Builders of machine tools and transfer lines need an AC servo motor to turn the feed screws of their axes. It bolts to a machine that already has its seat, shaft coupling, cable plugs and servo amplifier. Each axis starts, stops and reverses all day in coolant spray, at up to 40 °C, with no air blown over the motor. The amplifier must learn the position of the poles at power-up without moving the shaft. The axes served are horizontal, so no holding brake is asked for. Some customers fit an oil seal, 46 mm outside and 7 mm wide, at the shaft.

The maker is a motor firm with winding, machining, press and assembly shops. It can buy castings, forgings, extrusions, mouldings, sheet metal, sintered parts, rubber parts and circuit boards.

| Item | Target or limit |
|---|---|
| Output | 850 W; 5.39 N m continuous, 13.8 N m peak |
| Speed | 1,500 rpm rated, 3,000 rpm maximum |
| Amplifier | three-phase, 200 V; 7.1 A rated, 17 A peak |
| Shaft load | 490 N across, 5 mm from the tip; 98 N along, either way |
| Position signal | incremental, 8,192 pulses a turn; 5 V pairs A, B, Z, carrying pole signals U, V, W for the first 0.2 s |
| Machine seat | flange 130 mm square; pilot 110 h7, 6 mm high; four 9 mm holes on a 145 mm circle |
| Shaft end | 19 h6, 40 mm long, plain; tip 58 mm before the mounting face |
| Receptacles | MS3102A18-10P (power), MS3102A20-29P (signals) |
| Room | 180 mm behind the mounting face, 125 mm above the shaft axis, cable plugs not counted |
| Mass | 8.5 kg at most |
| Protection | IP67, except inside the pilot, which the machine covers |
| Life | 20,000 h without maintenance |
| Volume | 20,000 a year |
| Factory cost | €190 at most |

# The design

**What the shaft must carry**

The side load settles the bearings. I place them with their middles 91 mm apart, the front one 65 mm behind the load. The front then carries 490 × 156 / 91 = 840 N and the rear 350 N. The shaft is most stressed at the root of its 19 mm end, 35 mm from the load: 17.2 N m of bending gives 25 MPa, and 13.8 N m of torque adds 10 MPa of shear. Doubled for the notch of its 1 mm radius, they combine to √(50² + 3 × 20²) = 61 MPa; plain C45 endures about 250 MPa.

**A wide rotor, because length is short**

Torque grows with the rotor's diameter squared times its length. A 79 mm stator bore and a 48 mm stack need a shear of 5.39 / (2π × 0.0395² × 0.048) = 11 kPa at the gap, modest for a magnet motor without a fan. A slimmer 60 mm bore would cut inertia, but needs 48 × (79/60)² = 83 mm of stack. The motor would grow from 161 to 196 mm behind the face, past the limit.

The rotor has eight poles of neodymium magnets on a laminated core. With 36 slots the cogging repeats every 5°, so two rows of magnets set 2.5° apart cancel its main part. Each magnet pulls outward with about 60 N at 3,000 rpm (17 g at 36 mm). A glass band 0.4 mm thick holds them at 8 × 60 / (2π) / (0.4 × 24) = 8 MPa, of the hundreds it can bear. It leaves 0.5 mm of air gap.

**Turns to suit the amplifier**

Each phase has twelve coils of ten turns in series. With an estimated 0.9 mWb a pole and a winding factor of 0.945, the torque constant is 3/√2 × 4 × 120 × 0.945 × 0.0009 = 0.87 N m/A. That gives 6.2 N m at 7.1 A and 14.8 N m at 17 A, before saturation and friction. At 3,000 rpm the winding generates about 157 V between lines, below the 200 V supply.

Two 0.85 mm wires in parallel carry 7.1 / 1.13 = 6.3 A/mm². I estimate 86 W of copper loss when hot. Aramid liners, separators and phase paper insulate the coils.

**Getting the heat out of a sealed body**

The stator's heat has to leave through the housing. I compare three housings:

- Bare laminations clamped between end brackets cool well, but leave 96 sheet edges to seal against coolant.
- A die-cast pot with 1.5° of draft over 98 mm varies by 2.6 mm a side, all to be bored away.
- A frame milled from solid starts as 4.5 kg of aluminium (130 × 130 × 98 mm) and ends below 1 kg, which the cost aim rules out.

An extruded 6063 frame has its fins and a constant wall as it comes from the die. It is sawn, bored and tapped, and stands between two brackets. The frame's corners are cut back so that the mounting bolts can be reached.

The stator is 120.09 mm across and the frame's bore 120. At 150 °C the frame outgrows the steel by about 0.18 mm, so the joint opens and epoxy cures in the gap. Below that heat the frame always grips. Peak torque asks only 0.025 MPa of the two 12 mm lands.

**Two brackets, one fixed bearing**

Both brackets are die-cast in A380, since ribs, bosses and pockets come free at this volume. Turning then makes the pilot, spigots and bearing seats. The front bracket also has an empty 46 × 7 mm recess for the optional oil seal.

A sealed 6206 locates the shaft in front. Three M5 screws from outside draw a steel retainer against its outer ring. A shim stands that ring 0.1 mm proud, so the plate clamps the ring and not the casting. In the rear, a sealed 6204 slides against a 90 N wave washer, because steel shaft and aluminium housing grow differently.

**Reading 8,192 pulses behind a hot motor**

A glass disc with 2,048 lines on a 19.5 mm radius has a pitch of 0.06 mm; the detector divides each line by four. The light is parallel within 1.5°, so over a 0.2 mm gap it blurs a line by 0.01 mm.

The simplest layout puts the disc on the motor's shaft. But it would stand more than 100 mm behind the locating bearing, and a 60 K rise moves it by about 0.07 mm against the housing, a third of the gap. So the encoder has its own short shaft in two small bearings, preloaded by a spring while their outer rings are glued. Its foot turns 45° each way, a whole pair of poles, for setting to the rotor.

The two shafts need a coupling without play: one pulse is only 0.005 mm at its 6.5 mm rim. A metal bellows would do it, but costs more and needs clamping screws that nobody can reach here. I choose an Oldham disc in glass-filled PPS, 10.4 mm long. Its slots are milled 0.05 mm narrower than the ground tongues; within tolerance they grip by 0.016 to 0.084 mm. It has 1.8 mm of end float.

**Keeping coolant out**

O-rings of 1.5 mm cord sit on both spigots, squeezed by 22%, and one under the power receptacle. Flat NBR gaskets, 1 mm squeezed to 0.8, lie under the power box, encoder cover and signal receptacle. Threads outside these seals are blind. A rubber ring on the pilot stands 0.2 mm proud, to press on the floor of the machine's seat. The buyer must confirm that this lies between 6 and 6.2 mm deep.

**Tools that 20,000 a year pays for**

The motors take 1.92 million stator sheets a year, which calls for a progressive die. Rotor sheets come from a compound die, so that bore and rim run true. The box, cover and encoder housing are die-cast. The coupling disc and dust ring are moulded; the shafts and disc hub are turned. Bearings, magnets, code disc, receptacles, screws and O-rings are bought.

**Leads and harness**

Three 1.25 mm² leads rise through a grommet into the power box. They lie there in loops, so that the receptacle lifts clear for soldering. The earth lead goes to a bare pad on the frame. Nine thin wires run from the rear receptacle to a latching plug, with enough slack to draw the cover back.

**Assembly and service**

The stator is wound, impregnated and shrunk into the frame. The retainer is hung on the finished rotor before the front bearing is pressed on, because its 54 mm hole passes neither that bearing nor the rotor core. Rotor and front bracket go in together, then the rear bracket. The encoder is built and set up aside, then placed on its greased coupling; a key through the board's centre hole turns the tongue into the slot. Removing the cover's four screws gives access to it.

**Check against the brief**

- Output and peak torque: to be tested; the estimates above leave 15% and 7%. Saturation at 17 A and hot magnets could use up the 7% and must be worked out first.
- Speed: not shown. At 3,000 rpm the winding's own drop must fit between 157 and 200 V; its inductance has to be worked out, then tested under load.
- Amplifier: the winding suits its currents by estimate; the voltage waits on that drop. Both to be tested.
- Side load: met, at 840 N on the front bearing, whose static rating is 11.2 kN.
- Load along the shaft: to be tested. A rearward push relies on the inner ring's press fit, estimated to hold 400 N. Couplings must be drawn on by the end thread, not hammered.
- Position signal: 8,192 pulses met by the line count; the pole signals come from three more tracks. The driver that puts them on the 5 V pairs isn't in the model yet and must be added to the encoder board; timing to be tested.
- Seat, shaft end and receptacles: met, with pilot 110 h7 × 6, 9 mm holes on 145 mm, shaft 19 h6 × 40, tip at 58 mm and both MS3102A types.
- Room: met, 161 of 180 mm behind and 109 of 125 mm above.
- Mass: met, 7.6 of 8.5 kg.
- IP67: to be tested.
- 40 °C without a fan: winding heat, iron loss included, to be worked out against class F's 155 °C and tested. There is no sensor in the winding; the amplifier must judge from the current, which the buyer has yet to confirm.
- 20,000 h: with 98 N of thrust and the washer's 90 N added, the front bearing's load counts as 0.88 kN. It calculates to (19.5/0.88)³ million turns, 60,000 h at 3,000 rpm. Grease life is to be worked out from the bearing's temperature and tested, and so is the coupling: a disc at the loose end of its tolerance starts with only 0.016 mm of grip to lose to wear and creep. If play appears, its slots must be milled narrower.
- Volume: the tooling is chosen for it; cycle times to be tested.
- Cost: not costed; parts and shop time must be added up against €190. The extruded frame, die castings and moulded coupling serve it.

One more point is open: the power box's M3 screws hold in only 3.8 mm of soft aluminium, because deeper holes would break into the bore. Their tightening torque must be set from a stripping test.

design.py (build123d, millimetres) builds the pieces and their assembly, and ends with product, the parts list, where each made piece names the folder of its shop programs. Its other words: bodies: what moves as one, the first standing still; joins: how the copies of a body hold; joints: a tree, each at 0 in the pose drawn; cables: drawn only; order: each copy with the way it comes from, and how far; show: about six seconds of the product at work; stands: false if it is held, hung or bolted down; mounted: what a wall, door or bench holds; part_of: the larger machine; carries: the load of its use; yearly: how many are made in a year; spec: the ratings, loads, sizes and flows of such a product; drives: what moves each axis; tools: tool points with their payload; tolerances: datums, sizes and fits that matter, by piece. Part 1 of 2:

FILE: design.py
"""AC servo motor: 130 mm flange, 850 W, 200 V, 1,500 rpm, with an optical incremental encoder.

Pieces on the shaft's axis have z along it and y up; z is the station, measured rearward from the mounting face.
"""
import math
from functools import cache

from build123d import *


# Flange, pilot and their screws
FLANGE, FLANGE_R, FLANGE_T = 130, 22.5, 12
HALF = FLANGE / 2
RIM_T, RIM_BEVEL = 4, 20  # behind a thin rim the corners fall away at this angle
MOUNT_R, MOUNT_D, MOUNT_ANGLE = 72.5, 9, 45
PILOT_D, PILOT_H = 110, 6
NOSE_D, NOSE_H, PILOT_SEAL_T = 102, 0.8, 1  # rebate and rubber ring on the pilot's rim
RECESS_D, RECESS_Z, SHAFT_HOLE_D = 46, 1, 30  # seat of the optional oil seal
POCKETS, POCKET_IN_R, POCKET_OUT_R, POCKET_DEPTH, POCKET_RIB = 12, 26.5, 47, 3.5, 4
POCKET_CORNER, POCKET_BOSS_R, POCKET_BLEND = 2.8, 9, 6
INNER_R, INNER_ANGLE, INNER_BORE_D, INNER_HEAD_Z = 44, 30, 9.5, -0.3  # three M5
CORNER_R, CORNER_ANGLE, CORNER_BORE_D, CORNER_HEAD_Z = 66, 30, 11, 6.5  # four M6
CLEAR = {2: 2.2, 2.5: 2.7, 3: 3.4, 4: 4.5, 5: 5.5, 6: 6.6}  # clearance holes
PITCH = {2: 0.4, 2.5: 0.45, 3: 0.5, 4: 0.7, 5: 0.8, 6: 1}
TAP_ROOM = 1.6  # pitches drilled under a blind thread

# Frame
FRAME_END, SHELL_R = 110, 64
TOP_W, TOP_FOOT = 80, (41.5, 48)  # the blocks above and below
SIDE_W, SIDE_FOOT = 74, (50, 39)  # the finned blocks
FINS, FIN_PITCH, FIN_T, FIN_ROOT_R, FIN_BOSS_X = 13, 6, 2, 63.5, 63
FLUTES, FLUTE_PITCH, FLUTE_TOP, FLUTE_R = 6, 2.2, 62, 0.6
SHOULDER_FLUTES, SHOULDER_FLUTE_ANGLE, SHOULDER_FLUTE_STEP = 4, 40.5, 2  # on the round between two blocks
TOP_GROOVES, TOP_GROOVE_W, TOP_GROOVE_DEPTH = (31, 36), 3, 2  # along both edges of the top
STATOR_BORE_D, REAR_BORE_D, CORED_BORE_D = 120, 118, 116.5
CORNER_THREAD, BOX_THREAD = 13, 4.6  # blind, so that no screw opens a way past a seal
LEAD_HOLE_D, LEAD_HOLE_Z, BUSH_BORE, BUSH_L = 14, 95, 10, 4.5
BOND_LAND, BOND_DEPTH = 12, 0.1  # a land under each end of the stack, and between them a recess for epoxy
EARTH_AT, EARTH_ANGLE = (-3, 75.5), 30  # x and station of the earth screw
EARTH_PAD_W, EARTH_PAD_L, EARTH_PAD_DEPTH = 9.5, 8, 0.2  # milled and kept free of paint, so that the lug lies on bare metal
EARTH_Y = HALF - EARTH_PAD_DEPTH
PLATE_SIZE, PLATE_Z = (30, 42, 0.3), 39  # rating plate

# Die castings
STOCK, DRAFT, CORE_DRAFT = 0.8, 1.5, 3
RIB_T, CHAMFER = 3, 0.5
ORING_CORD, GROOVE_W, GROOVE_DEPTH, SPIGOT_PLAY = 1.5, 2, 1.15, 0.04
FRONT_SPIGOT_END, FRONT_GROOVE_Z, FRONT_WEB_Z, FRONT_RIB_Z, FRONT_HUB_R, INNER_BOSS_D = 18, 14, 0.8, 4.5, 35, 9.5
REAR_SPIGOT_END, REAR_GROOVE_Z, REAR_WEB_Z, REAR_HUB_R, REAR_HUB_Z = 104.5, 106.3, 111.5, 27.5, 95.5
REAR_END, REAR_HOLE_D, REAR_RIB_Z, REAR_RIB_W, RIB_THREAD = 115, 16, 107, 7.5, 5.8  # the ribs take the blind threads of encoder and cover
REGISTER_IN_D, REGISTER_OUT_D, REGISTER_END = 80, 87, 118

# Bearings (bore, outside, width) and what holds them
FRONT_BEARING, FRONT_BEARING_Z = (30, 62, 16), 4
REAR_BEARING, REAR_BEARING_Z = (20, 47, 14), 96
SHIM_T, RETAINER_T, RETAINER_IN_D, RETAINER_OUT_D, RETAINER_LOBE_R = 0.3, 4.76, 54, 73, 9
RETAINER_Z = FRONT_BEARING_Z + FRONT_BEARING[2]
RETAINER_NIP = 0.1  # the shim is chosen to stand the outer ring so far proud of the hub; the retainer springs onto it with 2 kN
FRONT_HUB_Z = RETAINER_Z - RETAINER_NIP
WAVE_OD, WAVE_ID, WAVE_T, WAVE_H, WAVE_PRESS = 46.6, 39.2, 0.6, 2.2, 0.2  # 3.9 high when free and 90 N as fitted, but drawn only 0.2 into each seat
WAVE_Z = REAR_BEARING_Z + REAR_BEARING[2]

# Shaft
TIP_Z, OUTPUT_D, OUTPUT_L, COLLAR_D, END_THREAD = -58, 19, 40, 28, 10
SHOULDER_D, CORE_SEAT_D, REAR_SHOULDER_D, BEARING_GRIP, RING_GRIP, SHEET_GRIP = 37, 32, 26, 0.01, 0.06, 0.04
KEY_W, KEY_H, KEY_L, KEYWAY_DEPTH = 10, 8, 45, 5  # DIN 6885 A
KEYWAY_W = KEY_W - 0.03  # P9
COUPLING_D, TONGUE_W, TONGUE_H, TONGUE_Z, COUPLING_WEB = 13, 4, 4, 111, 2.4  # Oldham coupling
COUPLING_PLAY, COUPLING_GRIP, COUPLING_DRAFT = 0.9, 0.05, 3  # end float at each tongue, how much narrower its slot is, and the lean of rim and bore
COUPLING_H = 2 * TONGUE_H + COUPLING_WEB
COUPLING_BORE_D, COUPLING_BRIDGE, COUPLING_ROOT_R, FLANK_STOCK = 6, 2, 0.8, 0.15  # a bridge is what a slot leaves under its floor

# Stator: 36 slots, two-layer lap winding in star
STACK_Z, SHEETS, SHEET_T = 42, 96, 0.5
STACK = SHEETS * SHEET_T
STACK_END = STACK_Z + STACK
# The frame is shrunk on over a coat of epoxy, which fills the hot gap and cures at 150 C. Below that heat the frame presses on the stack,
# as a dry shrink fit of 0.2 would
STATOR_OD, STATOR_ID, SLOTS, TOOTH_W = STATOR_BORE_D + 0.09, 79, 36, 3.5
NOTCH_X, NOTCH_W, NOTCH_FLOOR = -5.2, 4, 58.8  # behind a tooth; it clocks the sheets in their jig and the stack on the shrinking fixture
SLOT_MOUTH, SLOT_NECK_R, WEDGE_R, SLOT_TOP_R, SLOT_END_R, SLOT_CORNER = 2, 40.3, 40.8, 41.3, 53.7, 0.8
LINER_T, CUFF, SEPARATOR_R, SEPARATOR_LEG = 0.25, 2, 48.05, 2  # liner, separator and phase paper are of one aramid paper
COPPER_R = SLOT_TOP_R + 2 * LINER_T  # under the liner's two flaps
LAYERS = ((COPPER_R, 47.8), (48.6, 52.6))  # the inner and the outer side of a coil, where its ends are pressed to shape
COIL_SPAN, COIL_STRAIGHT, COIL_SLANT, COIL_NOSE = 4, 2.5, 8.5, 3.5
PHASE_COILS = (0, 1, 5)  # of each nine; ten turns of two 0.85 mm wires, which fill 73% of a layer's 24 mm2
LEAD_D, LINK_D, LINK_R, LINK_Z, LINK_PITCH, CORD_D = 1.8, 2, 54.7, 94.5, 2.5, 1

# Rotor: 8 poles in two rows, set off against cogging
POLES, SKEW, CORE_R, MAGNET_SEAT_R = 8, 2.5, 37, 34
MAGNET_W, MAGNET_CROWN_W, MAGNET_EDGE, MAGNET_R, ROTOR_D = 25, 17, 1.6, 38.6, 78
RING_D, RING_T = 66, 3.42

# Power box and receptacles: thread, flange, hole spacing, rear body
BOX_Z, BOX_W, BOX_H, BOX_FOOT_W, BOX_FOOT_H, BOX_WALL, BOX_HOLE_D = 86, 40, 21.4, 42, 5, 2.5, 26
BOX_ORING = 29  # in a groove, so that the receptacle seats on metal and its screws earth the box
BOX_GROOVE_R = (BOX_ORING + ORING_CORD) / 2
POWER_SHELL = (28.6, 35, 27, 25.4)  # MS3102A18-10P, 1 1/8-18 UNEF
SIGNAL_SHELL = (31.75, 38, 29.4, 28.6)  # MS3102A20-29P, 1 1/4-18 UNEF
SHELL_H, SHELL_FLANGE_T, SHELL_REAR, CUP_L = 19, 3, 5, 4
SIGNAL_Z, SIGNAL_SEAT, SIGNAL_HOLE_D, SIGNAL_THREAD = 141, 64.2, 29.5, 5
GASKET_T, GASKET_GAP = 1, 0.8  # as cut, and as squeezed
BOX_Y = HALF + GASKET_GAP
POWER_Y, SIGNAL_Y = BOX_Y + BOX_H, SIGNAL_SEAT + GASKET_GAP

# Encoder cover
COVER_Z, COVER_END, COVER_R, COVER_WALL, COVER_DRAFT = REAR_END + GASKET_GAP, 161, 47, 2.5, 1
PEDESTAL_W, PEDESTAL_TOP, PEDESTAL_ROOF = 42, 65.4, 56.5
LUG_R, LUG_ANGLE, LUG_W, LUG_T = 53, 45, 11, 6.5

# Encoder
FOOT_T, FOOT_SCREW_R, FOOT_SWING = 3, 35.8, 360 // POLES  # each way, so that the slots span a whole pair of poles
ENCODER_BEARING, ENCODER_BEARING_Z, ENCODER_BOSS_Z, ENCODER_LIP_D = (8, 16, 5), 125, 123.5, 14
SPACER_Z, SPACER_L, PRELOAD_ID, PRELOAD_OD = ENCODER_BEARING_Z + ENCODER_BEARING[2], 4, 12.8, 15.6  # between the two bearings
BELL_R, DECK_Z, DECK_T, STEP_D, STEP_H = 31.5, SPACER_Z + SPACER_L + ENCODER_BEARING[2], 3.5, 60, 1
ENCODER_SHAFT_END, ENCODER_SHOULDER_D = 143, 10
GAP_SHIM_T, OPTICAL_GAP = 0.2, 0.2  # the shim is chosen to set the disc so far over the detector
HUB_Z, HUB_D, HUB_END = DECK_Z + GAP_SHIM_T, 22, 145.2
DISC_D, DISC_BORE, DISC_T, TRACK_R = 43, 12, 1, 19.5  # 2,048 lines 0.06 apart; the detector divides each into four, for 8,192 pulses a turn
POST_R, POST_H, POST_AF, POST_STUD = 26, 12, 5, 6
BOARD_Z, BOARD_R, BOARD_T, BOARD_HOLE_D = DECK_Z + POST_H, 31.5, 1.6, 6  # through the hole a key turns the tongue into the coupling
DETECTOR_T, DETECTOR_IN_X, DETECTOR_W, DETECTOR_R, DETECTOR_SCREW = 1, -14.5, 25, 29, (-21, 9.5)
ARRAY_SIZE = (4.9, 3.9, 2)
DISC_Z = DECK_Z + DETECTOR_T + ARRAY_SIZE[2] + OPTICAL_GAP
STRIP_X, STRIP_PINS, STRIP_PITCH, STRIP_PIN_D, STRIP_HOLE_D = -25.5, 8, 1.27, 0.5, 0.65
DUST_WALL, PEG_AT, PEG_D, LED_PITCH, LED_HOLE_D = 1.4, (-21, 6), 2, 2.54, 0.7
CAN_D, CAN_H, CAN_FLANGE_D, CAN_LIFT, LENS_D, LENS_H, SLEEVE_H = 4.7, 4.8, 5.4, 0.5, 4, 1.4, 5  # the emitter's TO-18 can and its collimating lens
SOCKET_AT, SOCKET_PINS, SOCKET_PITCH, SOCKET_SIZE = (0, 26.5), 9, 1.25, (14.5, 4, 4.25)

UP, DOWN = (Align.CENTER, Align.CENTER, Align.MIN), (Align.CENTER, Align.CENTER, Align.MAX)


def polar(radius, angle):
    return radius * math.cos(math.radians(angle)), radius * math.sin(math.radians(angle))


def circle_of(radius, count, start=0):
    return [polar(radius, start + k * 360 / count) for k in range(count)]


def square_of(side):
    return [(x * side / 2, y * side / 2) for x, y in ((1, 1), (-1, 1), (-1, -1), (1, -1))]


def lean(depth, angle):
    return depth * math.tan(math.radians(angle))


def station(z):
    return Plane.XY.offset(z)


def top_face(height):
    """A level plane above the axis; its y runs toward the flange."""
    return Plane((0, height, 0), x_dir=(1, 0, 0), z_dir=(0, 1, 0))


def outline(points, plane=Plane.XY):
    """A polygon, anticlockwise; a third number rounds that corner."""
    with BuildSketch(plane) as sketch:
        Polygon(*[p[:2] for p in points], align=None)
        for x, y, radius in (p for p in points if len(p) == 3):
            fillet(sketch.vertices().sort_by_distance((x, y, 0))[0], radius)
    return sketch.sketch


def section(points):
    """Half a section through the axis, from (radius, station) corners."""
    return outline(points, Plane.XZ)


def mirrored(points):
    """An outline from its half above the x axis."""
    return [(p[0], -p[1], *p[2:]) for p in points] + points[::-1]


def peg(diameter, z0, z1, draft):
    """A drafted boss or core pin, of that diameter at its tip z1."""
    with BuildPart() as part:
        revolve(section([(0, z0), (diameter / 2 + lean(abs(z1 - z0), draft), z0), (diameter / 2, z1), (0, z1)]), Axis.Z)
    return part.part


def drafted(sketch, height, angle):
    """A sketch raised along z, its flanks leaning in."""
    with BuildPart() as part:
        extrude(sketch, height, dir=(0, 0, 1))
        flanks = part.faces().filter_by(lambda face: abs(face.normal_at().Z) < 0.01)
        draft(flanks, station(sketch.center().Z), math.copysign(angle, height))
    return part.part


def cores(sketch, depth, angle, floor):
    """The die's cores for pockets: drafted, with round floors. A negative depth goes toward the flange."""
    with BuildPart() as part:
        for pocket in sketch.faces():
            core = drafted(pocket, depth, angle)
            add(core.fillet(floor, core.edges().group_by(Axis.Z)[-1 if depth > 0 else 0]))
    return part.part


def tap_drill_depth(size, thread):
    return round(thread + TAP_ROOM * PITCH[size], 1)


def blind_thread(size, thread):
    """A tapped hole with a flat floor, down from z = 0."""
    with BuildPart() as hole:
        Cylinder(size / 2, thread, align=DOWN)
        Cylinder((size - PITCH[size]) / 2, tap_drill_depth(size, thread), align=DOWN)
    return hole.part


def ring(bore, outside, length):
    with BuildPart() as part:
        Cylinder(outside / 2, length, align=UP)
        Hole(bore / 2)
    return part.part


MOUNT_HOLES = circle_of(MOUNT_R, 4, MOUNT_ANGLE)
CORNER_SCREWS = circle_of(CORNER_R, 4, CORNER_ANGLE)
INNER_SCREWS = circle_of(INNER_R, 3, INNER_ANGLE)
COVER_SCREWS = circle_of(LUG_R, 4, LUG_ANGLE)
FOOT_SCREWS = circle_of(FOOT_SCREW_R, 2, LUG_ANGLE)
POSTS = circle_of(POST_R, 3)
DETECTOR_SCREWS = mirrored([DETECTOR_SCREW])
BOX_SCREWS = [(x, BOX_Z + z) for x, z in square_of(POWER_SHELL[2])]
SIGNAL_SCREWS = [(x, SIGNAL_Z + z) for x, z in square_of(SIGNAL_SHELL[2])]
POWER_PINS = square_of(7)
SIGNAL_PINS = circle_of(9.5, 12, 15) + circle_of(4.2, 5, 90)
STRIP_POINTS = [(STRIP_X, (k - (STRIP_PINS - 1) / 2) * STRIP_PITCH) for k in range(STRIP_PINS)]
LED_LEGS = mirrored([(-TRACK_R, LED_PITCH / 2)])


# ---------------------------------------------------------------- Housing

def body_outline(z):
    """The cross that the frame and both brackets share, relieved at the corners for the mounting bolts."""
    with BuildSketch(station(z)) as sketch:
        Circle(SHELL_R)
        for tip, foot in (((TOP_W / 2, HALF), TOP_FOOT), ((HALF, SIDE_W / 2), SIDE_FOOT)):
            quarter = sorted([tip, foot], key=lambda p: -p[0])
            Polygon(*mirrored([(-x, y) for x, y in quarter] + quarter[::-1]), align=None)
        with Locations(*CORNER_SCREWS):
            Circle(6.5)
        fillet(sketch.vertices().filter_by(lambda v: abs(v.X) < HALF - 1), 1.5)
        fillet(sketch.vertices().filter_by(lambda v: abs(v.X) > HALF - 0.1), 0.6)
    return sketch.sketch


def frame_profile():
    """The extruded section."""
    with BuildSketch() as sketch:
        add(body_outline(0))
        for k in range(FINS - 1):
            y = (k - (FINS - 2) / 2) * FIN_PITCH
            over_screw = abs(y - CORNER_SCREWS[0][1]) <= FIN_PITCH + 0.1
            floor = FIN_BOSS_X if over_screw else math.sqrt(FIN_ROOT_R**2 - (abs(y) - 1) ** 2)
            with Locations((floor + 10, y), (-floor - 10, -y)):
                RectangleRounded(20, FIN_PITCH - FIN_T, 0.8, mode=Mode.SUBTRACT)
        fillet(sketch.vertices().filter_by(lambda v: abs(v.X) > HALF - 0.01 and abs(v.Y) < SIDE_W / 2 - 1), 0.5)
        for k in range(FLUTES):  # fine ribs on the flanks of the blocks
            y = FLUTE_TOP - k * FLUTE_PITCH
            x = TOP_W / 2 + (TOP_FOOT[0] - TOP_W / 2) * (HALF - y) / (HALF - TOP_FOOT[1]) + FLUTE_R / 2
            with Locations((x, y), (-x, y), (x, -y), (-x, -y)):
                Circle(FLUTE_R, mode=Mode.SUBTRACT)
        for k in range(SHOULDER_FLUTES):
            x, y = polar(SHELL_R + FLUTE_R / 2, SHOULDER_FLUTE_ANGLE + k * SHOULDER_FLUTE_STEP)
            with Locations((x, y), (-x, y), (x, -y), (-x, -y)):
                Circle(FLUTE_R, mode=Mode.SUBTRACT)
        for x in TOP_GROOVES:
            with GridLocations(2 * x, FLANGE, 2, 2):
                RectangleRounded(TOP_GROOVE_W, 2 * TOP_GROOVE_DEPTH, 0.8, mode=Mode.SUBTRACT)
        Circle(CORED_BORE_D / 2, mode=Mode.SUBTRACT)
    return sketch.sketch


# The stator stops on the step between the two bores; both mouths lead an O-ring in.
FRAME_BORE = [(STATOR_BORE_D / 2 + 0.5, FLANGE_T), (STATOR_BORE_D / 2, FLANGE_T + 1.2), (STATOR_BORE_D / 2, STACK_END), (REAR_BORE_D / 2, STACK_END),
              (REAR_BORE_D / 2, FRAME_END - 1.2), (REAR_BORE_D / 2 + 0.5, FRAME_END)]
BOND_RECESS = [(STATOR_BORE_D / 2, STACK_Z + BOND_LAND), (STATOR_BORE_D / 2 + BOND_DEPTH, STACK_Z + BOND_LAND + 0.5),
               (STATOR_BORE_D / 2 + BOND_DEPTH, STACK_END - BOND_LAND - 0.5), (STATOR_BORE_D / 2, STACK_END - BOND_LAND)]
EARTH_PAD = [EARTH_AT, tuple(Vector(EARTH_AT) + Vector(polar(EARTH_PAD_L, EARTH_ANGLE)))[:2]]  # the middles of its two ends


def make_frame():
    with BuildPart() as frame:
        extrude(Pos(0, 0, FLANGE_T) * frame_profile(), FRAME_END - FLANGE_T, dir=(0, 0, 1))
        revolve(section([(0, FLANGE_T), *FRAME_BORE[:2], *BOND_RECESS, *FRAME_BORE[2:], (0, FRAME_END)]), Axis.Z, mode=Mode.SUBTRACT)
        for z, align in ((FLANGE_T, UP), (FRAME_END, DOWN)):
            with Locations(station(z)), Locations(*CORNER_SCREWS):
                Cylinder(3, CORNER_THREAD, align=align, mode=Mode.SUBTRACT)
                Cylinder(2.5, CORNER_THREAD + 3, align=align, mode=Mode.SUBTRACT)
        for diameter, places in ((LEAD_HOLE_D, [(0, LEAD_HOLE_Z)]), (4, [EARTH_AT])):
            with Locations(top_face(HALF)), Locations(*[(x, -z) for x, z in places]):
                Hole(diameter / 2, 12)
        with Locations(top_face(HALF)), Locations(*[(x, -z) for x, z in BOX_SCREWS]):
            add(blind_thread(3, BOX_THREAD), mode=Mode.SUBTRACT)
        with BuildSketch(top_face(HALF)):
            SlotArc(Line(*[(x, -z) for x, z in EARTH_PAD], mode=Mode.PRIVATE), EARTH_PAD_W)
        extrude(amount=-EARTH_PAD_DEPTH, mode=Mode.SUBTRACT)
    return frame.part


def pilot_pockets():
    """The twelve pockets in the pilot; six give way to the bosses of the inner screws."""
    with BuildSketch(station(-PILOT_H - STOCK)) as sketch:
        Circle(POCKET_OUT_R)
        Circle(POCKET_IN_R, mode=Mode.SUBTRACT)
        with PolarLocations(0, POCKETS // 2, angular_range=180):
            Rectangle(PILOT_D, POCKET_RIB, mode=Mode.SUBTRACT)
        with Locations(*INNER_SCREWS):
            Circle(POCKET_BOSS_R, mode=Mode.SUBTRACT)
        corners = sketch.vertices().group_by(lambda v: round(math.hypot(v.X, v.Y), 1))
        fillet(corners[0] + corners[-1], POCKET_CORNER)
        fillet([sketch.vertices().sort_by_distance(v)[0] for v in corners[1]], POCKET_BLEND)
    return sketch.sketch


def between_ribs(z, hub_r, rim_r, count, angle, width):
    """The pockets between a hub, a rim and the ribs that tie them"""
    with BuildSketch(station(z)) as sketch:
        Circle(rim_r)
        Circle(hub_r, mode=Mode.SUBTRACT)
        with PolarLocations(0, count, angle):
            Rectangle(rim_r + 1, width, align=(Align.MIN, Align.CENTER), mode=Mode.SUBTRACT)
        fillet(sketch.vertices(), 3)
    return sketch.sketch


def corner_pockets():
    """Core out the flange's corners from behind, on both sides of each screw and mounting hole"""
    with BuildSketch(station(FLANGE_T + STOCK)) as sketch:
        for radius, start, end in ((SHELL_R - 0.5, 14, 21.5), (SHELL_R - 0.5, 38.5, 76), (MOUNT_R - 0.5, 35.5, 36.5), (MOUNT_R - 1.5, 54, 55.5)):
            with PolarLocations(0, 4):
                SlotArc(CenterArc((0, 0), radius, start, end - start, mode=Mode.PRIVATE), 3.6)
    return sketch.sketch


def spigot(bore_d, root_z, end_z, groove_z):
    """A spigot from its end to its root, with a lead-in and the groove of its O-ring."""
    r, way = (bore_d - SPIGOT_PLAY) / 2, math.copysign(1, root_z - end_z)
    near, far = sorted((groove_z, groove_z + GROOVE_W), key=lambda z: way * z)
    return [(r - CHAMFER, end_z), (r, end_z + way * CHAMFER), (r, near), (r - GROOVE_DEPTH, near), (r - GROOVE_DEPTH, far), (r, far), (r, root_z)]


# Turned faces of the front bracket
OUTSIDE_R = 88  # clear of the flange's corners
PILOT_FACES = [(NOSE_D / 2, -PILOT_H), (NOSE_D / 2, NOSE_H - PILOT_H), (PILOT_D / 2 - 0.3, NOSE_H - PILOT_H), (PILOT_D / 2, NOSE_H - PILOT_H + 0.3), (PILOT_D / 2, 0), (OUTSIDE_R, 0)]
LIP_Z, SEAT_Z = FRONT_BEARING_Z - 0.8, FRONT_BEARING_Z - SHIM_T
RECESS_FACES = [(RECESS_D / 2 + 0.7, -PILOT_H), (RECESS_D / 2, 0.7 - PILOT_H), (RECESS_D / 2, RECESS_Z), (SHAFT_HOLE_D / 2, RECESS_Z), (SHAFT_HOLE_D / 2, LIP_Z)]
FRONT_SEAT = [(FRONT_BEARING[1] / 2 + CHAMFER, FRONT_HUB_Z), (FRONT_BEARING[1] / 2, FRONT_HUB_Z - CHAMFER), (FRONT_BEARING[1] / 2, SEAT_Z),
              (RETAINER_IN_D / 2, SEAT_Z), (RETAINER_IN_D / 2, LIP_Z), (SHAFT_HOLE_D / 2, LIP_Z)]
FRONT_SPIGOT = spigot(STATOR_BORE_D, FLANGE_T, FRONT_SPIGOT_END, FRONT_GROOVE_Z)


@cache
def front_bracket_casting():
    """As it leaves the die, which parts at the mounting face."""
    s, pilot, recess, seat, rim = STOCK, PILOT_D / 2, RECESS_D / 2, FRONT_BEARING[1] / 2, STATOR_BORE_D / 2
    hole, lip, end = SHAFT_HOLE_D / 2 - s, LIP_Z + s, FRONT_HUB_Z + s
    with BuildPart() as casting:
        with BuildSketch(station(-s)):
            RectangleRounded(FLANGE, FLANGE, FLANGE_R)
        extrude(amount=RIM_T + s, taper=DRAFT)
        extrude(casting.faces().sort_by(Axis.Z)[-1], FLANGE_T + s - RIM_T, taper=RIM_BEVEL)
        add(drafted(body_outline(-s), FLANGE_T + 2 * s, DRAFT))
        Cylinder(rim - 2, 4 * FLANGE_T, mode=Mode.SUBTRACT)
        revolve(section([  # pilot, bearing hub and spigot behind the pilot
            (hole - 0.2, RECESS_Z - s), (recess - s - 0.4, RECESS_Z - s, 0.8), (recess - s + 0.1, -PILOT_H - s), (pilot + s - 0.3, -PILOT_H - s), (pilot + s, -s, 0.8),
            (rim + s, -s), (rim + s, FLANGE_T + s), (rim + s - 0.3, FRONT_SPIGOT_END + s), (rim - 2.8, FRONT_SPIGOT_END + s), (rim - 3.2, FRONT_RIB_Z, 2),
            (FRONT_HUB_R + 0.7, FRONT_RIB_Z, 0.8), (FRONT_HUB_R, end), (seat - s + 0.4, end), (seat - s - 0.3, lip, 0.8), (hole - 0.4, lip)]), Axis.Z)
        add(cores(between_ribs(FRONT_RIB_Z, FRONT_HUB_R + 1.6, pilot - 2.5, 6, INNER_ANGLE / 2, RIB_T), FRONT_WEB_Z - FRONT_RIB_Z, CORE_DRAFT, 1.2), mode=Mode.SUBTRACT)
        with Locations(*INNER_SCREWS):
            add(peg(INNER_BOSS_D, 0, end, 2.5))
            add(peg(INNER_BORE_D - 1.4, -PILOT_H - s, INNER_HEAD_Z - s, 4), mode=Mode.SUBTRACT)
            add(peg(3.6, end, INNER_HEAD_Z - s, 2.1), mode=Mode.SUBTRACT)
        with Locations(*CORNER_SCREWS):
            add(peg(CORNER_BORE_D - 1.4, -s, CORNER_HEAD_Z - s, 4), mode=Mode.SUBTRACT)
            add(peg(CLEAR[6] - 1.4, FLANGE_T + s, CORNER_HEAD_Z - s, 4), mode=Mode.SUBTRACT)
        with Locations(*MOUNT_HOLES):
            add(peg(MOUNT_D - 1.6, FLANGE_T + s, -s, 2.7), mode=Mode.SUBTRACT)
        add(cores(pilot_pockets(), POCKET_DEPTH + s, 6, 1.2), mode=Mode.SUBTRACT)
        add(cores(corner_pockets(), RIM_T - FLANGE_T - s, 3.5, 0.8), mode=Mode.SUBTRACT)
    return casting.part


def make_front_bracket():
    far, inside = FRONT_HUB_Z + 2, STATOR_BORE_D / 2 - 7
    with BuildPart() as bracket:
        add(front_bracket_casting())
        revolve(section([(0, -far), (0, far), (OUTSIDE_R, far), (OUTSIDE_R, FLANGE_T), *FRONT_SPIGOT[::-1], (inside, FRONT_SPIGOT_END), (inside, FRONT_HUB_Z),
                         *FRONT_SEAT[:-1], *RECESS_FACES[::-1], *PILOT_FACES, (OUTSIDE_R, -far)]), Axis.Z, mode=Mode.SUBTRACT)
        with Locations(*MOUNT_HOLES):
            Hole(MOUNT_D / 2)
        for places, size, bore, z in ((CORNER_SCREWS, 6, CORNER_BORE_D, CORNER_HEAD_Z), (INNER_SCREWS, 5, INNER_BORE_D, INNER_HEAD_Z)):
            with Locations(station(z)), Locations(*places):
                Hole(CLEAR[size] / 2)
                Cylinder(bore / 2, 8, align=DOWN, mode=Mode.SUBTRACT)
    return bracket.part


# Turned faces of the rear bracket
REAR_SPIGOT = spigot(REAR_BORE_D, FRAME_END, REAR_SPIGOT_END, REAR_GROOVE_Z)
REAR_SEAT_R, REAR_FLOOR_Z = REAR_BEARING[1] / 2 + 0.01, WAVE_Z + WAVE_H  # the outer ring slides
REAR_SEAT = [(REAR_SEAT_R + CHAMFER, REAR_HUB_Z), (REAR_SEAT_R, REAR_HUB_Z + CHAMFER), (REAR_SEAT_R, REAR_FLOOR_Z), (REAR_HOLE_D / 2, REAR_FLOOR_Z), (REAR_HOLE_D / 2, REAR_END)]
REGISTER_INSIDE = [(REGISTER_IN_D / 2 + CHAMFER, REGISTER_END), (REGISTER_IN_D / 2, REGISTER_END - CHAMFER), (REGISTER_IN_D / 2, REAR_END), (REAR_HOLE_D / 2, REAR_END)]
REGISTER_OUTSIDE = [(REGISTER_OUT_D / 2 - CHAMFER, REGISTER_END), (REGISTER_OUT_D / 2, REGISTER_END - CHAMFER), (REGISTER_OUT_D / 2, REAR_END), (OUTSIDE_R, REAR_END)]


@cache
def rear_bracket_casting():
    """As it leaves the die, which parts at the face toward the frame."""
    s, rim, hole, inner, outer = STOCK, REAR_BORE_D / 2, REAR_HOLE_D / 2 - STOCK, REGISTER_IN_D / 2, REGISTER_OUT_D / 2
    face, back = FRAME_END - s, REAR_END + s
    with BuildPart() as casting:
        add(drafted(body_outline(face), back - face, 2))
        with Locations(station(face)):
            Cylinder(rim - 1, back - face, align=UP, mode=Mode.SUBTRACT)
        revolve(section([
            (hole, REAR_FLOOR_Z - s), (REAR_SEAT_R - s - 0.3, REAR_FLOOR_Z - s, 0.8), (REAR_SEAT_R - s + 0.45, REAR_HUB_Z - s), (REAR_HUB_R, REAR_HUB_Z - s), (REAR_HUB_R + 0.7, REAR_RIB_Z, 0.8),
            (rim - 3.8, REAR_RIB_Z, 0.8), (rim - 3.4, REAR_SPIGOT_END - s), (rim + s - 0.3, REAR_SPIGOT_END - s), (rim + s, face, 0.8), (rim + 3, face), (rim + 3, back),
            (outer + s, back, 0.8), (outer + s - 0.3, REGISTER_END + s), (inner - s + 0.3, REGISTER_END + s), (inner - s, back, 0.8), (hole - 0.4, back)]), Axis.Z)
        add(cores(between_ribs(REAR_RIB_Z, REAR_HUB_R + 1.6, rim - 4.7, 4, LUG_ANGLE, REAR_RIB_W), REAR_WEB_Z - REAR_RIB_Z, 5, 1.5), mode=Mode.SUBTRACT)
        with Locations(*CORNER_SCREWS):
            add(peg(CLEAR[6] - 1.4, back, face, 4), mode=Mode.SUBTRACT)
    return casting.part


def make_rear_bracket():
    before, behind, inside = REAR_HUB_Z - 2, REGISTER_END + 2, REAR_BORE_D / 2 - 7
    with BuildPart() as bracket:
        add(rear_bracket_casting())
        revolve(section([(0, before), (0, behind), (OUTSIDE_R, behind), *REGISTER_OUTSIDE[::-1], *REGISTER_INSIDE[:-1], *REAR_SEAT[::-1], (inside, REAR_HUB_Z),
                         (inside, REAR_SPIGOT_END), *REAR_SPIGOT, (OUTSIDE_R, FRAME_END), (OUTSIDE_R, before)]), Axis.Z, mode=Mode.SUBTRACT)
        with Locations(station(REAR_END)), Locations(*CORNER_SCREWS):
            Hole(CLEAR[6] / 2)
        for places, size in ((COVER_SCREWS, 4), (FOOT_SCREWS, 3)):
            with Locations(station(REAR_END)), Locations(*places):
                add(blind_thread(size, RIB_THREAD), mode=Mode.SUBTRACT)
    return bracket.part


def retainer_outline():
    with BuildSketch() as sketch:
        Circle(RETAINER_OUT_D / 2)
        with PolarLocations(0, 3, INNER_ANGLE):
            SlotCenterPoint((INNER_R - 6, 0), (INNER_R, 0), 2 * RETAINER_LOBE_R)
        fillet(sketch.vertices().filter_by(lambda v: math.hypot(v.X, v.Y) < RETAINER_OUT_D / 2 + 0.1), 5)
    return sketch.sketch


def make_bearing_retainer():
    """Clamps the front bearing's outer ring"""
    with BuildPart() as retainer:
        extrude(retainer_outline(), RETAINER_T)
        Hole(RETAINER_IN_D / 2)
        with Locations(*INNER_SCREWS):
            Hole(2.5)
    return retainer.part


def make_pilot_seal():
    return ring(NOSE_D, PILOT_D - 0.2, PILOT_SEAL_T)


def make_rating_plate():
    with BuildPart() as plate:
        with BuildSketch():
            RectangleRounded(*PLATE_SIZE[:2], 2)
        extrude(amount=PLATE_SIZE[2])
    return plate.part


# ---------------------------------------------------------------- Stator

def slot_side(x, inset=0):
    """The point at x on a slot's flank, or so far inside it; the teeth are parallel."""
    half = math.pi / SLOTS
    return x, x * math.tan(half) - (TOOTH_W / 2 + inset) / math.cos(half)


SLOT = mirrored([(STATOR_ID / 2 - 1, SLOT_MOUTH / 2), (SLOT_NECK_R, SLOT_MOUTH / 2), slot_side(WEDGE_R), (*slot_side(SLOT_END_R), SLOT_CORNER)])


def clocking_notch():
    with BuildSketch() as sketch, Locations((NOTCH_X, NOTCH_FLOOR)):
        RectangleRounded(NOTCH_W, 2, 0.2, align=(Align.CENTER, Align.MIN))
    return sketch.sketch


def make_stator_lamination():
    with BuildPart() as sheet:
        with BuildSketch():
            Circle(STATOR_OD / 2)
            Circle(STATOR_ID / 2, mode=Mode.SUBTRACT)
            with PolarLocations(0, SLOTS):
                add(outline(SLOT), mode=Mode.SUBTRACT)
            add(clocking_notch(), mode=Mode.SUBTRACT)
        extrude(amount=SHEET_T)
    return sheet.part


def make_slot_liner():
    """Its two edges are folded over the coil and lap each other across the whole slot, under the wedge."""
    # The lap is drawn as one wall of two thicknesses
    with BuildPart() as liner:
        extrude(outline(mirrored([slot_side(SLOT_TOP_R), (*slot_side(SLOT_END_R), SLOT_CORNER)])), STACK + 2 * CUFF)
        extrude(outline(mirrored([slot_side(COPPER_R, LINER_T), (*slot_side(SLOT_END_R - LINER_T, LINER_T), SLOT_CORNER - LINER_T)])), STACK + 2 * CUFF, mode=Mode.SUBTRACT)
    return liner.part


def make_slot_wedge():
    with BuildPart() as wedge:
        extrude(outline(mirrored([slot_side(WEDGE_R), slot_side(SLOT_TOP_R)])), STACK + 2 * CUFF)
    return wedge.part


SEPARATOR_BACK, SEPARATOR_TIP, SLOT_FLOOR = SEPARATOR_R + LINER_T, SEPARATOR_R + LINER_T + SEPARATOR_LEG, SLOT_END_R - LINER_T
SEPARATOR_INSIDE = [slot_side(SEPARATOR_BACK, 2 * LINER_T), slot_side(SEPARATOR_TIP, 2 * LINER_T), slot_side(SEPARATOR_TIP, LINER_T)]


def make_slot_separator():
    """A channel between the two layers; its legs lap the liner."""
    with BuildPart() as separator:
        extrude(outline(mirrored([slot_side(SEPARATOR_R, LINER_T), *SEPARATOR_INSIDE[::-1]])), STACK + 2 * CUFF, dir=(0, 0, 1))
    return separator.part


COIL_HALF_ANGLE, COIL_FAN = COIL_SPAN * 180 / SLOTS, 4.4
COIL_BEND, COIL_KNEE = STACK / 2 + COIL_STRAIGHT, STACK / 2 + COIL_STRAIGHT + COIL_SLANT  # from the stack's middle
COIL_STARTS, SLANT_STEPS = (2 * COIL_HALF_ANGLE, 0), (0.25, 0.625, 1)
COIL_SIDES = ([slot_side(COPPER_R, LINER_T), slot_side(SEPARATOR_R - 0.05, LINER_T)],
              [*SEPARATOR_INSIDE, slot_side(SLOT_FLOOR - 0.6, LINER_T), slot_side(SLOT_FLOOR, LINER_T + 0.6)])


def coil_cut(corners, z, angle):
    return outline(mirrored(corners), station(z).rotated((0, 0, angle)))


def fanned(radii, angle):
    return [(x, lean(x, angle)) for x in radii]


def slant_cut(corners, start, way, t):
    """A section of a coil's end, the share t of the way from its slot to its nose."""
    return coil_cut(corners, way * (COIL_BEND + COIL_SLANT * t), start + (COIL_HALF_ANGLE - start) * t)


@cache
def coil():
    """One lap coil about the stack's middle: its outer side lies in slot 0, its inner side four slots on."""
    with BuildPart() as part:
        for side, layer, start in zip(COIL_SIDES, LAYERS, COIL_STARTS):
            extrude(coil_cut(side, 0, start), COIL_BEND, both=True)
            for way in (1, -1):
                root = slant_cut([slot_side(x, LINER_T) for x in layer], start, way, 0)
                loft([root, *[slant_cut(fanned(layer, COIL_FAN), start, way, t) for t in SLANT_STEPS]], ruled=True)
        inner, outer = LAYERS[0][0], LAYERS[1][1]
        for way in (1, -1):
            loft([coil_cut(fanned((inner + drop, outer - drop), angle), way * (COIL_KNEE + COIL_NOSE * t), COIL_HALF_ANGLE)
                  for t, drop, angle in ((0, 0, COIL_FAN), (0.55, 0.3, 4), (1, 2.5, 2))], ruled=True)
    return part.part


def phase_slots(phase):
    return [(first + k + 3 * phase) % SLOTS for first in range(0, SLOTS, 9) for k in PHASE_COILS]


def make_phase_paper(way):
    """At one end of the stack: a band between the two layers, and a leaf wherever a coil lies beside one of another phase."""
    # The leaves are cut singly and tucked under the separators' ends; they are drawn as one with the band
    leaves = [k + 0.5 for phase in range(3) for k in phase_slots(phase) if (k + 1) % SLOTS not in phase_slots(phase)]
    edge = lambda radii: [(x, LINER_T * 0.8) for x in radii]
    with BuildPart(mode=Mode.PRIVATE) as leaf:
        for layer, start in zip(LAYERS, COIL_STARTS):
            loft([slant_cut(edge(layer), start, way, t) for t in (0, *SLANT_STEPS)], ruled=True)
        extrude(coil_cut(edge((LAYERS[0][0], LAYERS[1][1])), way * COIL_KNEE, COIL_HALF_ANGLE), COIL_NOSE, dir=(0, 0, way))
    with BuildPart() as paper:
        revolve(section([(r, way * z) for r, z in ((SEPARATOR_R, STACK / 2 + CUFF), (SEPARATOR_BACK, STACK / 2 + CUFF), (SEPARATOR_BACK, COIL_KNEE), (SEPARATOR_R, COIL_KNEE))[::way]]), Axis.Z)
        with Locations(*[Rot(0, 0, k * 360 / SLOTS) for k in leaves]):
            add(leaf.part)
    return paper.part


def make_phase_winding(phase):
    """Twelve coils in series, and the sleeved bundle of the links between them."""
    # One wire runs from the lead through all twelve coils to the star point; the turns are drawn solid and the links as a closed ring
    slots, z = phase_slots(phase), LINK_Z + phase * LINK_PITCH
    slant = COIL_HALF_ANGLE * (z - STACK_END - COIL_STRAIGHT) / COIL_SLANT
    with BuildPart() as winding:
        with Locations(*[Pos(0, 0, STACK_Z + STACK / 2) * Rot(0, 0, k * 360 / SLOTS) for k in slots]):
            add(coil())
        with Locations(*[Pos(0, 0, z) * Rot(0, 0, k * 360 / SLOTS + slant) * Pos(LINK_R - 1.5, 0) for k in slots]):
            Box(3, 1.2, 1.2)
        with Locations(station(z)):
            Torus(LINK_R, LINK_D / 2)
    return winding.part


def make_star_splice():
    """Joins the ends of the three phases."""
    with BuildPart() as splice:
        Box(2.4, 5, 2 * LINK_PITCH + LINK_D, align=(Align.MIN, Align.CENTER, Align.CENTER))
        fillet(splice.edges().filter_by(Axis.Y).group_by(Axis.X)[-1], 1)
    return splice.part


def make_lacing():
    with BuildPart() as cord:
        Torus(LAYERS[1][1] + 0.1 + CORD_D / 2, CORD_D / 2)
    return cord.part


# ---------------------------------------------------------------- Rotor

def steps(*lengths):
    """The outline of a shaft from (diameter, from, to, chamfer at from, chamfer at to)."""
    points = []
    for d, z0, z1, first, last in lengths:
        points += [(d / 2 - first, z0), (d / 2, z0 + first)] if first else [(d / 2, z0)]
        points += [(d / 2, z1 - last), (d / 2 - last, z1)] if last else [(d / 2, z1)]
    return points


CORE_SEAT_Z = STACK_Z - RING_T
SHAFT_LENGTHS = {
    "output": (OUTPUT_D, TIP_Z, TIP_Z + OUTPUT_L, 1, 0),  # 19 h6, for a clamp coupling
    "collar": (COLLAR_D, TIP_Z + OUTPUT_L, FRONT_BEARING_Z - 0.4, 1, 0),
    "front seat": (FRONT_BEARING[0] + BEARING_GRIP, FRONT_BEARING_Z - 0.4, RETAINER_Z, 0.4, 0),  # k5
    "shoulder": (SHOULDER_D, RETAINER_Z, CORE_SEAT_Z, 0.3, 0.3),
    "core seat": (CORE_SEAT_D + RING_GRIP, CORE_SEAT_Z, REAR_BEARING_Z - 1.5, 0, 0.8),
    "rear shoulder": (REAR_SHOULDER_D, REAR_BEARING_Z - 1.5, REAR_BEARING_Z, 0, 0.3),
    "rear seat": (REAR_BEARING[0] + BEARING_GRIP, REAR_BEARING_Z, WAVE_Z + 0.5, 0, 0.5),  # k5
    "stub": (COUPLING_D, WAVE_Z + 0.5, TONGUE_Z + TONGUE_H, 0, 0.3),
}
SHAFT_OUTLINE = steps(*SHAFT_LENGTHS.values())
SHAFT_OUTLINE[2] += (1,)  # a radius at the root of the output end
KEY_Z = STACK_Z + STACK / 2


def tongue_cuts(z):
    with BuildPart() as cuts:
        with Locations((0, TONGUE_W / 2 + 5, z), (0, -TONGUE_W / 2 - 5, z)):
            Box(2 * COUPLING_D, 10, TONGUE_H, align=UP)
    return cuts.part


def make_shaft():
    with BuildPart() as shaft:
        revolve(section([(0, TIP_Z), *SHAFT_OUTLINE, (0, TONGUE_Z + TONGUE_H)]), Axis.Z)
        with Locations(station(TIP_Z)):
            Cylinder(2, END_THREAD, align=UP, mode=Mode.SUBTRACT)
            Cylinder(1.65, END_THREAD + 2.5, align=UP, mode=Mode.SUBTRACT)
        with BuildSketch(Plane.YZ.offset(CORE_SEAT_D / 2 - KEYWAY_DEPTH)):
            with Locations((0, KEY_Z)):
                SlotOverall(KEY_L, KEYWAY_W, rotation=90)
        extrude(amount=KEY_H, mode=Mode.SUBTRACT)
        add(tongue_cuts(TONGUE_Z), mode=Mode.SUBTRACT)
    return shaft.part


def make_key():
    with BuildPart() as key:
        with BuildSketch(Plane.YZ):
            SlotOverall(KEY_L, KEY_W, rotation=90)
        extrude(amount=KEY_H)
        chamfer(key.edges().group_by(Axis.X)[-1], 0.4)
    return key.part


def rotor_sheet():
    """The keyway lies half the skew off a pole, so that turning half the sheets over sets off the second row"""
    with BuildSketch() as sketch:
        Circle(CORE_R)
        with PolarLocations(MAGNET_SEAT_R + 5, POLES, SKEW / 2):
            Rectangle(10, MAGNET_W + 0.1, mode=Mode.SUBTRACT)
        Circle((CORE_SEAT_D + RING_GRIP - SHEET_GRIP) / 2, mode=Mode.SUBTRACT)
        RectangleRounded(CORE_SEAT_D / 2 + KEY_H - KEYWAY_DEPTH + 0.3, KEY_W + 0.06, 0.3, align=(Align.MIN, Align.CENTER), mode=Mode.SUBTRACT)
    return sketch.sketch


def make_rotor_lamination():
    with BuildPart() as sheet:
        extrude(rotor_sheet(), SHEET_T)
    return sheet.part


def make_magnet():
    """A loaf with thin edges"""
    crown = math.sqrt(MAGNET_R**2 - (MAGNET_CROWN_W / 2) ** 2), MAGNET_CROWN_W / 2
    flank = [crown, (MAGNET_SEAT_R + MAGNET_EDGE, MAGNET_W / 2), (MAGNET_SEAT_R, MAGNET_W / 2)]
    with BuildPart() as magnet:
        with BuildSketch():
            with BuildLine():
                Polyline(*flank, *[(x, -y) for x, y in flank[::-1]])
                ThreePointArc((crown[0], -crown[1]), (MAGNET_R, 0), crown)
            make_face()
        extrude(amount=STACK / 2, dir=(0, 0, 1))
    return magnet.part


def make_magnet_band():
    return ring(2 * MAGNET_R, ROTOR_D, STACK)


RING_BORE = [(CORE_SEAT_D / 2 + CHAMFER, RING_T), (CORE_SEAT_D / 2, RING_T - CHAMFER), (CORE_SEAT_D / 2, CHAMFER), (CORE_SEAT_D / 2 + CHAMFER, 0)]


def make_balance_ring():
    """Closes the stack"""
    # It is drilled to balance each finished rotor, and those holes are left out
    with BuildPart() as part:
        revolve(section([*RING_BORE, (RING_D / 2, 0), (RING_D / 2, RING_T)]), Axis.Z)
    return part.part


# ---------------------------------------------------------------- Power box and encoder cover

def box_room(z, width):
    """The room in the box, between its four screw posts."""
    with BuildSketch(station(z)) as sketch:
        Rectangle(width, width)
        with Locations(*square_of(POWER_SHELL[2] + 4)):
            Rectangle(12, 12, mode=Mode.SUBTRACT)
        fillet(sketch.vertices().filter_by(lambda v: max(abs(v.X), abs(v.Y)) < width / 2 - 1), 4)
        fillet(sketch.vertices().filter_by(lambda v: max(abs(v.X), abs(v.Y)) > width / 2 - 0.1), 1.5)
    return sketch.sketch


@cache
def power_box_casting():
    with BuildPart() as casting:
        with BuildSketch(station(-STOCK)):
            RectangleRounded(BOX_FOOT_W, BOX_FOOT_W, 3)
        extrude(amount=BOX_FOOT_H + STOCK, taper=2)
        with BuildSketch(station(BOX_FOOT_H)):
            RectangleRounded(BOX_W + 0.4, BOX_W + 0.4, 2.5)
        extrude(amount=BOX_H + STOCK - BOX_FOOT_H, taper=DRAFT)
        add(cores(box_room(-STOCK, BOX_W - 2 * BOX_WALL + 1), BOX_H + STOCK - BOX_WALL, 2.2, 0.6), mode=Mode.SUBTRACT)
        add(peg(BOX_HOLE_D, BOX_H - BOX_WALL, BOX_H + STOCK, 5), mode=Mode.SUBTRACT)
        with Locations(*square_of(POWER_SHELL[2])):
            add(peg(CLEAR[3], -STOCK, BOX_H + STOCK, 2), mode=Mode.SUBTRACT)
    return casting.part


def make_power_box():
    with BuildPart() as box:
        add(power_box_casting())
        split(bisect_by=station(0))
        split(bisect_by=station(BOX_H), keep=Keep.BOTTOM)
        with Locations(station(BOX_H - GROOVE_DEPTH)):
            add(ring(2 * BOX_GROOVE_R - GROOVE_W, 2 * BOX_GROOVE_R + GROOVE_W, GROOVE_DEPTH), mode=Mode.SUBTRACT)
    return box.part


def box_gasket_sheet():
    with BuildSketch() as sketch:
        RectangleRounded(BOX_FOOT_W, BOX_FOOT_W, 3)
        Rectangle(BOX_W - 2 * BOX_WALL, 18, mode=Mode.SUBTRACT)
        Rectangle(18, BOX_W - 2 * BOX_WALL, mode=Mode.SUBTRACT)
        fillet(sketch.vertices().filter_by(lambda v: max(abs(v.X), abs(v.Y)) < BOX_W / 2 - 2), 2)
        with Locations(*square_of(POWER_SHELL[2])):
            Circle(CLEAR[3] / 2, mode=Mode.SUBTRACT)
    return sketch.sketch


def make_box_gasket():
    with BuildPart() as gasket:
        extrude(box_gasket_sheet(), GASKET_T)
    return gasket.part


def keyhole(z, radius, width, top, corner):
    """The cover's drum with the pedestal of the receptacle."""
    with BuildSketch(station(z)) as sketch:
        Circle(radius)
        Rectangle(width, top, align=(Align.CENTER, Align.MIN))
        fillet(sketch.vertices().filter_by(lambda v: v.Y > top - 0.1), corner)
        fillet(sketch.vertices().filter_by(lambda v: abs(math.hypot(v.X, v.Y) - radius) < 0.01 and v.Y > 1), 4)
    return sketch.sketch


def cover_lugs(z):
    with BuildSketch(station(z)) as sketch:
        with PolarLocations(0, 4, LUG_ANGLE):
            SlotCenterPoint((LUG_R - 8, 0), (LUG_R, 0), LUG_W)
    return sketch.sketch


def cover_room():
    mouth = COVER_Z - STOCK
    return cores(keyhole(mouth, COVER_R - COVER_WALL, PEDESTAL_W + 1 - 2 * COVER_WALL, PEDESTAL_ROOF + 1, 2.5), COVER_END - COVER_WALL - mouth, DRAFT, 1)


def cover_slide(top):
    """The side core that leaves the receptacle's hole, up to that height."""
    return Pos(0, 0, SIGNAL_Z) * Rot(-90, 0, 0) * peg(SIGNAL_HOLE_D - 2 * STOCK, top, PEDESTAL_ROOF - 2, 3)


@cache
def encoder_cover_casting():
    mouth = COVER_Z - STOCK
    with BuildPart() as casting:
        extrude(keyhole(mouth, COVER_R + 0.5, PEDESTAL_W + 1, PEDESTAL_TOP, 2.5), COVER_END - mouth, taper=COVER_DRAFT)
        fillet(casting.edges().group_by(Axis.Z)[-1], 1.5)
        extrude(cover_lugs(mouth), LUG_T + STOCK, taper=2.2)
        add([cover_room(), cover_slide(PEDESTAL_TOP)], mode=Mode.SUBTRACT)
        with Locations(*COVER_SCREWS):
            add(peg(CLEAR[4], COVER_Z + LUG_T, mouth, 4), mode=Mode.SUBTRACT)
    return casting.part


def make_encoder_cover():
    with BuildPart() as cover:
        add(encoder_cover_casting())
        split(bisect_by=station(COVER_Z))
        split(bisect_by=top_face(SIGNAL_SEAT), keep=Keep.BOTTOM)
        with Locations(top_face(SIGNAL_SEAT)), Locations((0, -SIGNAL_Z)):
            Hole(SIGNAL_HOLE_D / 2, 10)
        with Locations(top_face(SIGNAL_SEAT)), Locations(*[(x, -z) for x, z in SIGNAL_SCREWS]):
            add(blind_thread(3, SIGNAL_THREAD), mode=Mode.SUBTRACT)
    return cover.part

def cover_gasket_sheet():
    with BuildSketch() as sketch:
        add(keyhole(0, COVER_R + 0.5, PEDESTAL_W + 1, SIGNAL_SEAT, 2.5))
        add(cover_lugs(0))
        add(keyhole(0, REGISTER_OUT_D / 2 + 0.3, PEDESTAL_W - 6, PEDESTAL_ROOF + 1, 2.5), mode=Mode.SUBTRACT)
        with Locations(*COVER_SCREWS):
            Circle(CLEAR[4] / 2, mode=Mode.SUBTRACT)
    return sketch.sketch


def make_cover_gasket():
    with BuildPart() as gasket:
        extrude(cover_gasket_sheet(), GASKET_T)
    return gasket.part


# ---------------------------------------------------------------- Encoder

FOOT_R, FOOT_END, ENCODER_SEAT_R = (REGISTER_IN_D - SPIGOT_PLAY) / 2, REAR_END + FOOT_T, ENCODER_BEARING[1] / 2 + 0.015
FOOT_FACES = [(FOOT_R - CHAMFER, REAR_END), (FOOT_R, REAR_END + CHAMFER), (FOOT_R, FOOT_END)]
DECK_FACES = [(STEP_D / 2 - 0.3, DECK_Z), (STEP_D / 2, DECK_Z - 0.3), (STEP_D / 2, DECK_Z - STEP_H), (BELL_R + 1, DECK_Z - STEP_H)]
ENCODER_SEAT = [(ENCODER_SEAT_R + CHAMFER, DECK_Z), (ENCODER_SEAT_R, DECK_Z - CHAMFER), (ENCODER_SEAT_R, ENCODER_BEARING_Z),
                (ENCODER_LIP_D / 2, ENCODER_BEARING_Z), (ENCODER_LIP_D / 2, ENCODER_BOSS_Z)]


@cache
def encoder_housing_casting():
    s, mouth, top, under = STOCK, REAR_END - STOCK, DECK_Z + STOCK, DECK_Z - DECK_T
    with BuildPart() as casting:
        revolve(section([
            (BELL_R - 2.2, mouth), (FOOT_R + s, mouth), (FOOT_R + s - 0.2, FOOT_END), (BELL_R + 0.6, FOOT_END, 0.8), (BELL_R, top), (ENCODER_SEAT_R - 0.4, top),
            (ENCODER_SEAT_R - 1.1, ENCODER_BEARING_Z + s), (ENCODER_LIP_D / 2 - s, ENCODER_BEARING_Z + s), (ENCODER_LIP_D / 2 - s - 0.3, ENCODER_BOSS_Z),
            (ENCODER_SEAT_R + 3, ENCODER_BOSS_Z), (ENCODER_SEAT_R + 3.6, under, 1.5), (BELL_R - 3, under, 1.5)]), Axis.Z)
        with Locations(*POSTS):
            add(peg(6, under + 1, DECK_Z - POST_STUD - 0.5, 5))
        with Locations(*DETECTOR_SCREWS):
            add(peg(5, under + 1, under - 1.5, 5))
        with BuildSketch(station(top), mode=Mode.PRIVATE) as relief:  # clears the solder under the detector board
            with Locations((STRIP_X + 1, 0)):
                RectangleRounded(7, 13, 2)
        add(cores(relief.sketch, -s - 1.2, 8, 0.6), mode=Mode.SUBTRACT)
    return casting.part


def make_encoder_housing():
    with BuildPart() as housing:
        add(encoder_housing_casting())
        split(bisect_by=station(REAR_END))
        revolve(section([*FOOT_FACES, (FOOT_R + 2, FOOT_END), (FOOT_R + 2, REAR_END)]), Axis.Z, mode=Mode.SUBTRACT)
        revolve(section([(0, ENCODER_BOSS_Z), *ENCODER_SEAT[::-1], *DECK_FACES, (BELL_R + 1, DECK_Z + 2), (0, DECK_Z + 2)]), Axis.Z, mode=Mode.SUBTRACT)
        with BuildSketch(station(REAR_END)):  # slots, to turn the encoder to the rotor's poles
            with PolarLocations(0, len(FOOT_SCREWS), LUG_ANGLE):
                SlotArc(CenterArc((0, 0), FOOT_SCREW_R, -FOOT_SWING, 2 * FOOT_SWING, mode=Mode.PRIVATE), CLEAR[3], mode=Mode.ADD)
        extrude(amount=FOOT_T + 0.5, dir=(0, 0, 1), mode=Mode.SUBTRACT)
        for places, size in ((POSTS, 2.5), (DETECTOR_SCREWS, 2)):
            with Locations(station(DECK_Z)), Locations(*places):
                Hole(size / 2, POST_STUD + 1)
    return housing.part


ENCODER_TONGUE_Z, ENCODER_HEAD_END = TONGUE_Z + COUPLING_H + 2 * COUPLING_PLAY - TONGUE_H, ENCODER_BEARING_Z - 0.6
ENCODER_SHAFT_OUTLINE = steps((COUPLING_D, ENCODER_TONGUE_Z, ENCODER_HEAD_END, 0.3, 0.3), (ENCODER_SHOULDER_D, ENCODER_HEAD_END, ENCODER_BEARING_Z, 0, 0),
                              (ENCODER_BEARING[0], ENCODER_BEARING_Z, ENCODER_SHAFT_END, 0, 0.4))
ENCODER_THREAD = 7.5


def make_encoder_shaft():
    with BuildPart() as shaft:
        revolve(section([(0, ENCODER_TONGUE_Z), *ENCODER_SHAFT_OUTLINE, (0, ENCODER_SHAFT_END)]), Axis.Z)
        add(tongue_cuts(ENCODER_TONGUE_Z), mode=Mode.SUBTRACT)
        with Locations(station(ENCODER_SHAFT_END)):
            Hole(1.5, ENCODER_THREAD)
            Hole(1.25, ENCODER_THREAD + 1.5)
    return shaft.part


COUPLING_SLOT_W, COUPLING_SLOT_DEPTH = TONGUE_W - COUPLING_GRIP, COUPLING_H - COUPLING_BRIDGE


def make_coupling_disc(milled=True):
    """The middle of the Oldham coupling: a slot in each end, square to each other. It is moulded with stock on the flanks."""
    # The slots run past each other, so that each pair of jaws springs on two thin bridges and slides lightly on its tongue.
    # The flanks are milled tight on the ground tongues, and the filled PPS grows little more than steel, so that there is no backlash, hot or cold.
    # Both slots are packed with PFPE grease for life, so that the flanks keep their grip; it doesn't fog the optics
    w = COUPLING_SLOT_W / 2
    moulded = lambda z: (w - FLANK_STOCK - lean(z, 1), z)
    jaw = [(w, 0.4), (w, TONGUE_H), moulded(TONGUE_H)] if milled else [moulded(0.4 + FLANK_STOCK)]
    flank = [(w + 0.3, 0), *jaw, (*moulded(COUPLING_SLOT_DEPTH), COUPLING_ROOT_R)]
    slot = outline([*flank, *[(-y, *rest) for y, *rest in flank[::-1]]], Plane.YZ)
    with BuildPart() as disc:
        add(peg(COUPLING_D, 0, COUPLING_H, COUPLING_DRAFT))
        add(peg(COUPLING_BORE_D, 0, COUPLING_H, COUPLING_DRAFT), mode=Mode.SUBTRACT)
        for end in (Pos(), Pos(0, 0, COUPLING_H) * Rot(180, 0, 90)):
            extrude(end * slot, COUPLING_D, both=True, mode=Mode.SUBTRACT)
    return disc.part


HUB_BORE_R, HUB_FLOOR_Z = ENCODER_BEARING[0] / 2 + 0.01, ENCODER_SHAFT_END + 0.5
DISC_SPIGOT_D = DISC_BORE - 0.2  # room to centre the disc's track on the running spindle, under a microscope, before its glue is cured
HUB_OUTLINE = steps((ENCODER_SHOULDER_D + 0.4, HUB_Z, DISC_Z - 2, 0, 0), (HUB_D, DISC_Z - 2, DISC_Z, 0.3, 0), (DISC_SPIGOT_D, DISC_Z, HUB_END, 0, 0.3))
HUB_BORE = [(HUB_BORE_R + 0.3, HUB_Z), (HUB_BORE_R, HUB_Z + 0.3), (HUB_BORE_R, HUB_FLOOR_Z), (CLEAR[3] / 2, HUB_FLOOR_Z)]


def make_disc_hub():
    """Carries the code disc, and its screw clamps the inner rings of the bearing pair on their spacer."""
    with BuildPart() as hub:
        revolve(section([*HUB_OUTLINE, (CLEAR[3] / 2, HUB_END), *HUB_BORE[::-1]]), Axis.Z)
    return hub.part


def make_code_disc():
    return ring(DISC_BORE, DISC_D, DISC_T)


DUST_H = POST_H + STEP_H - 0.2
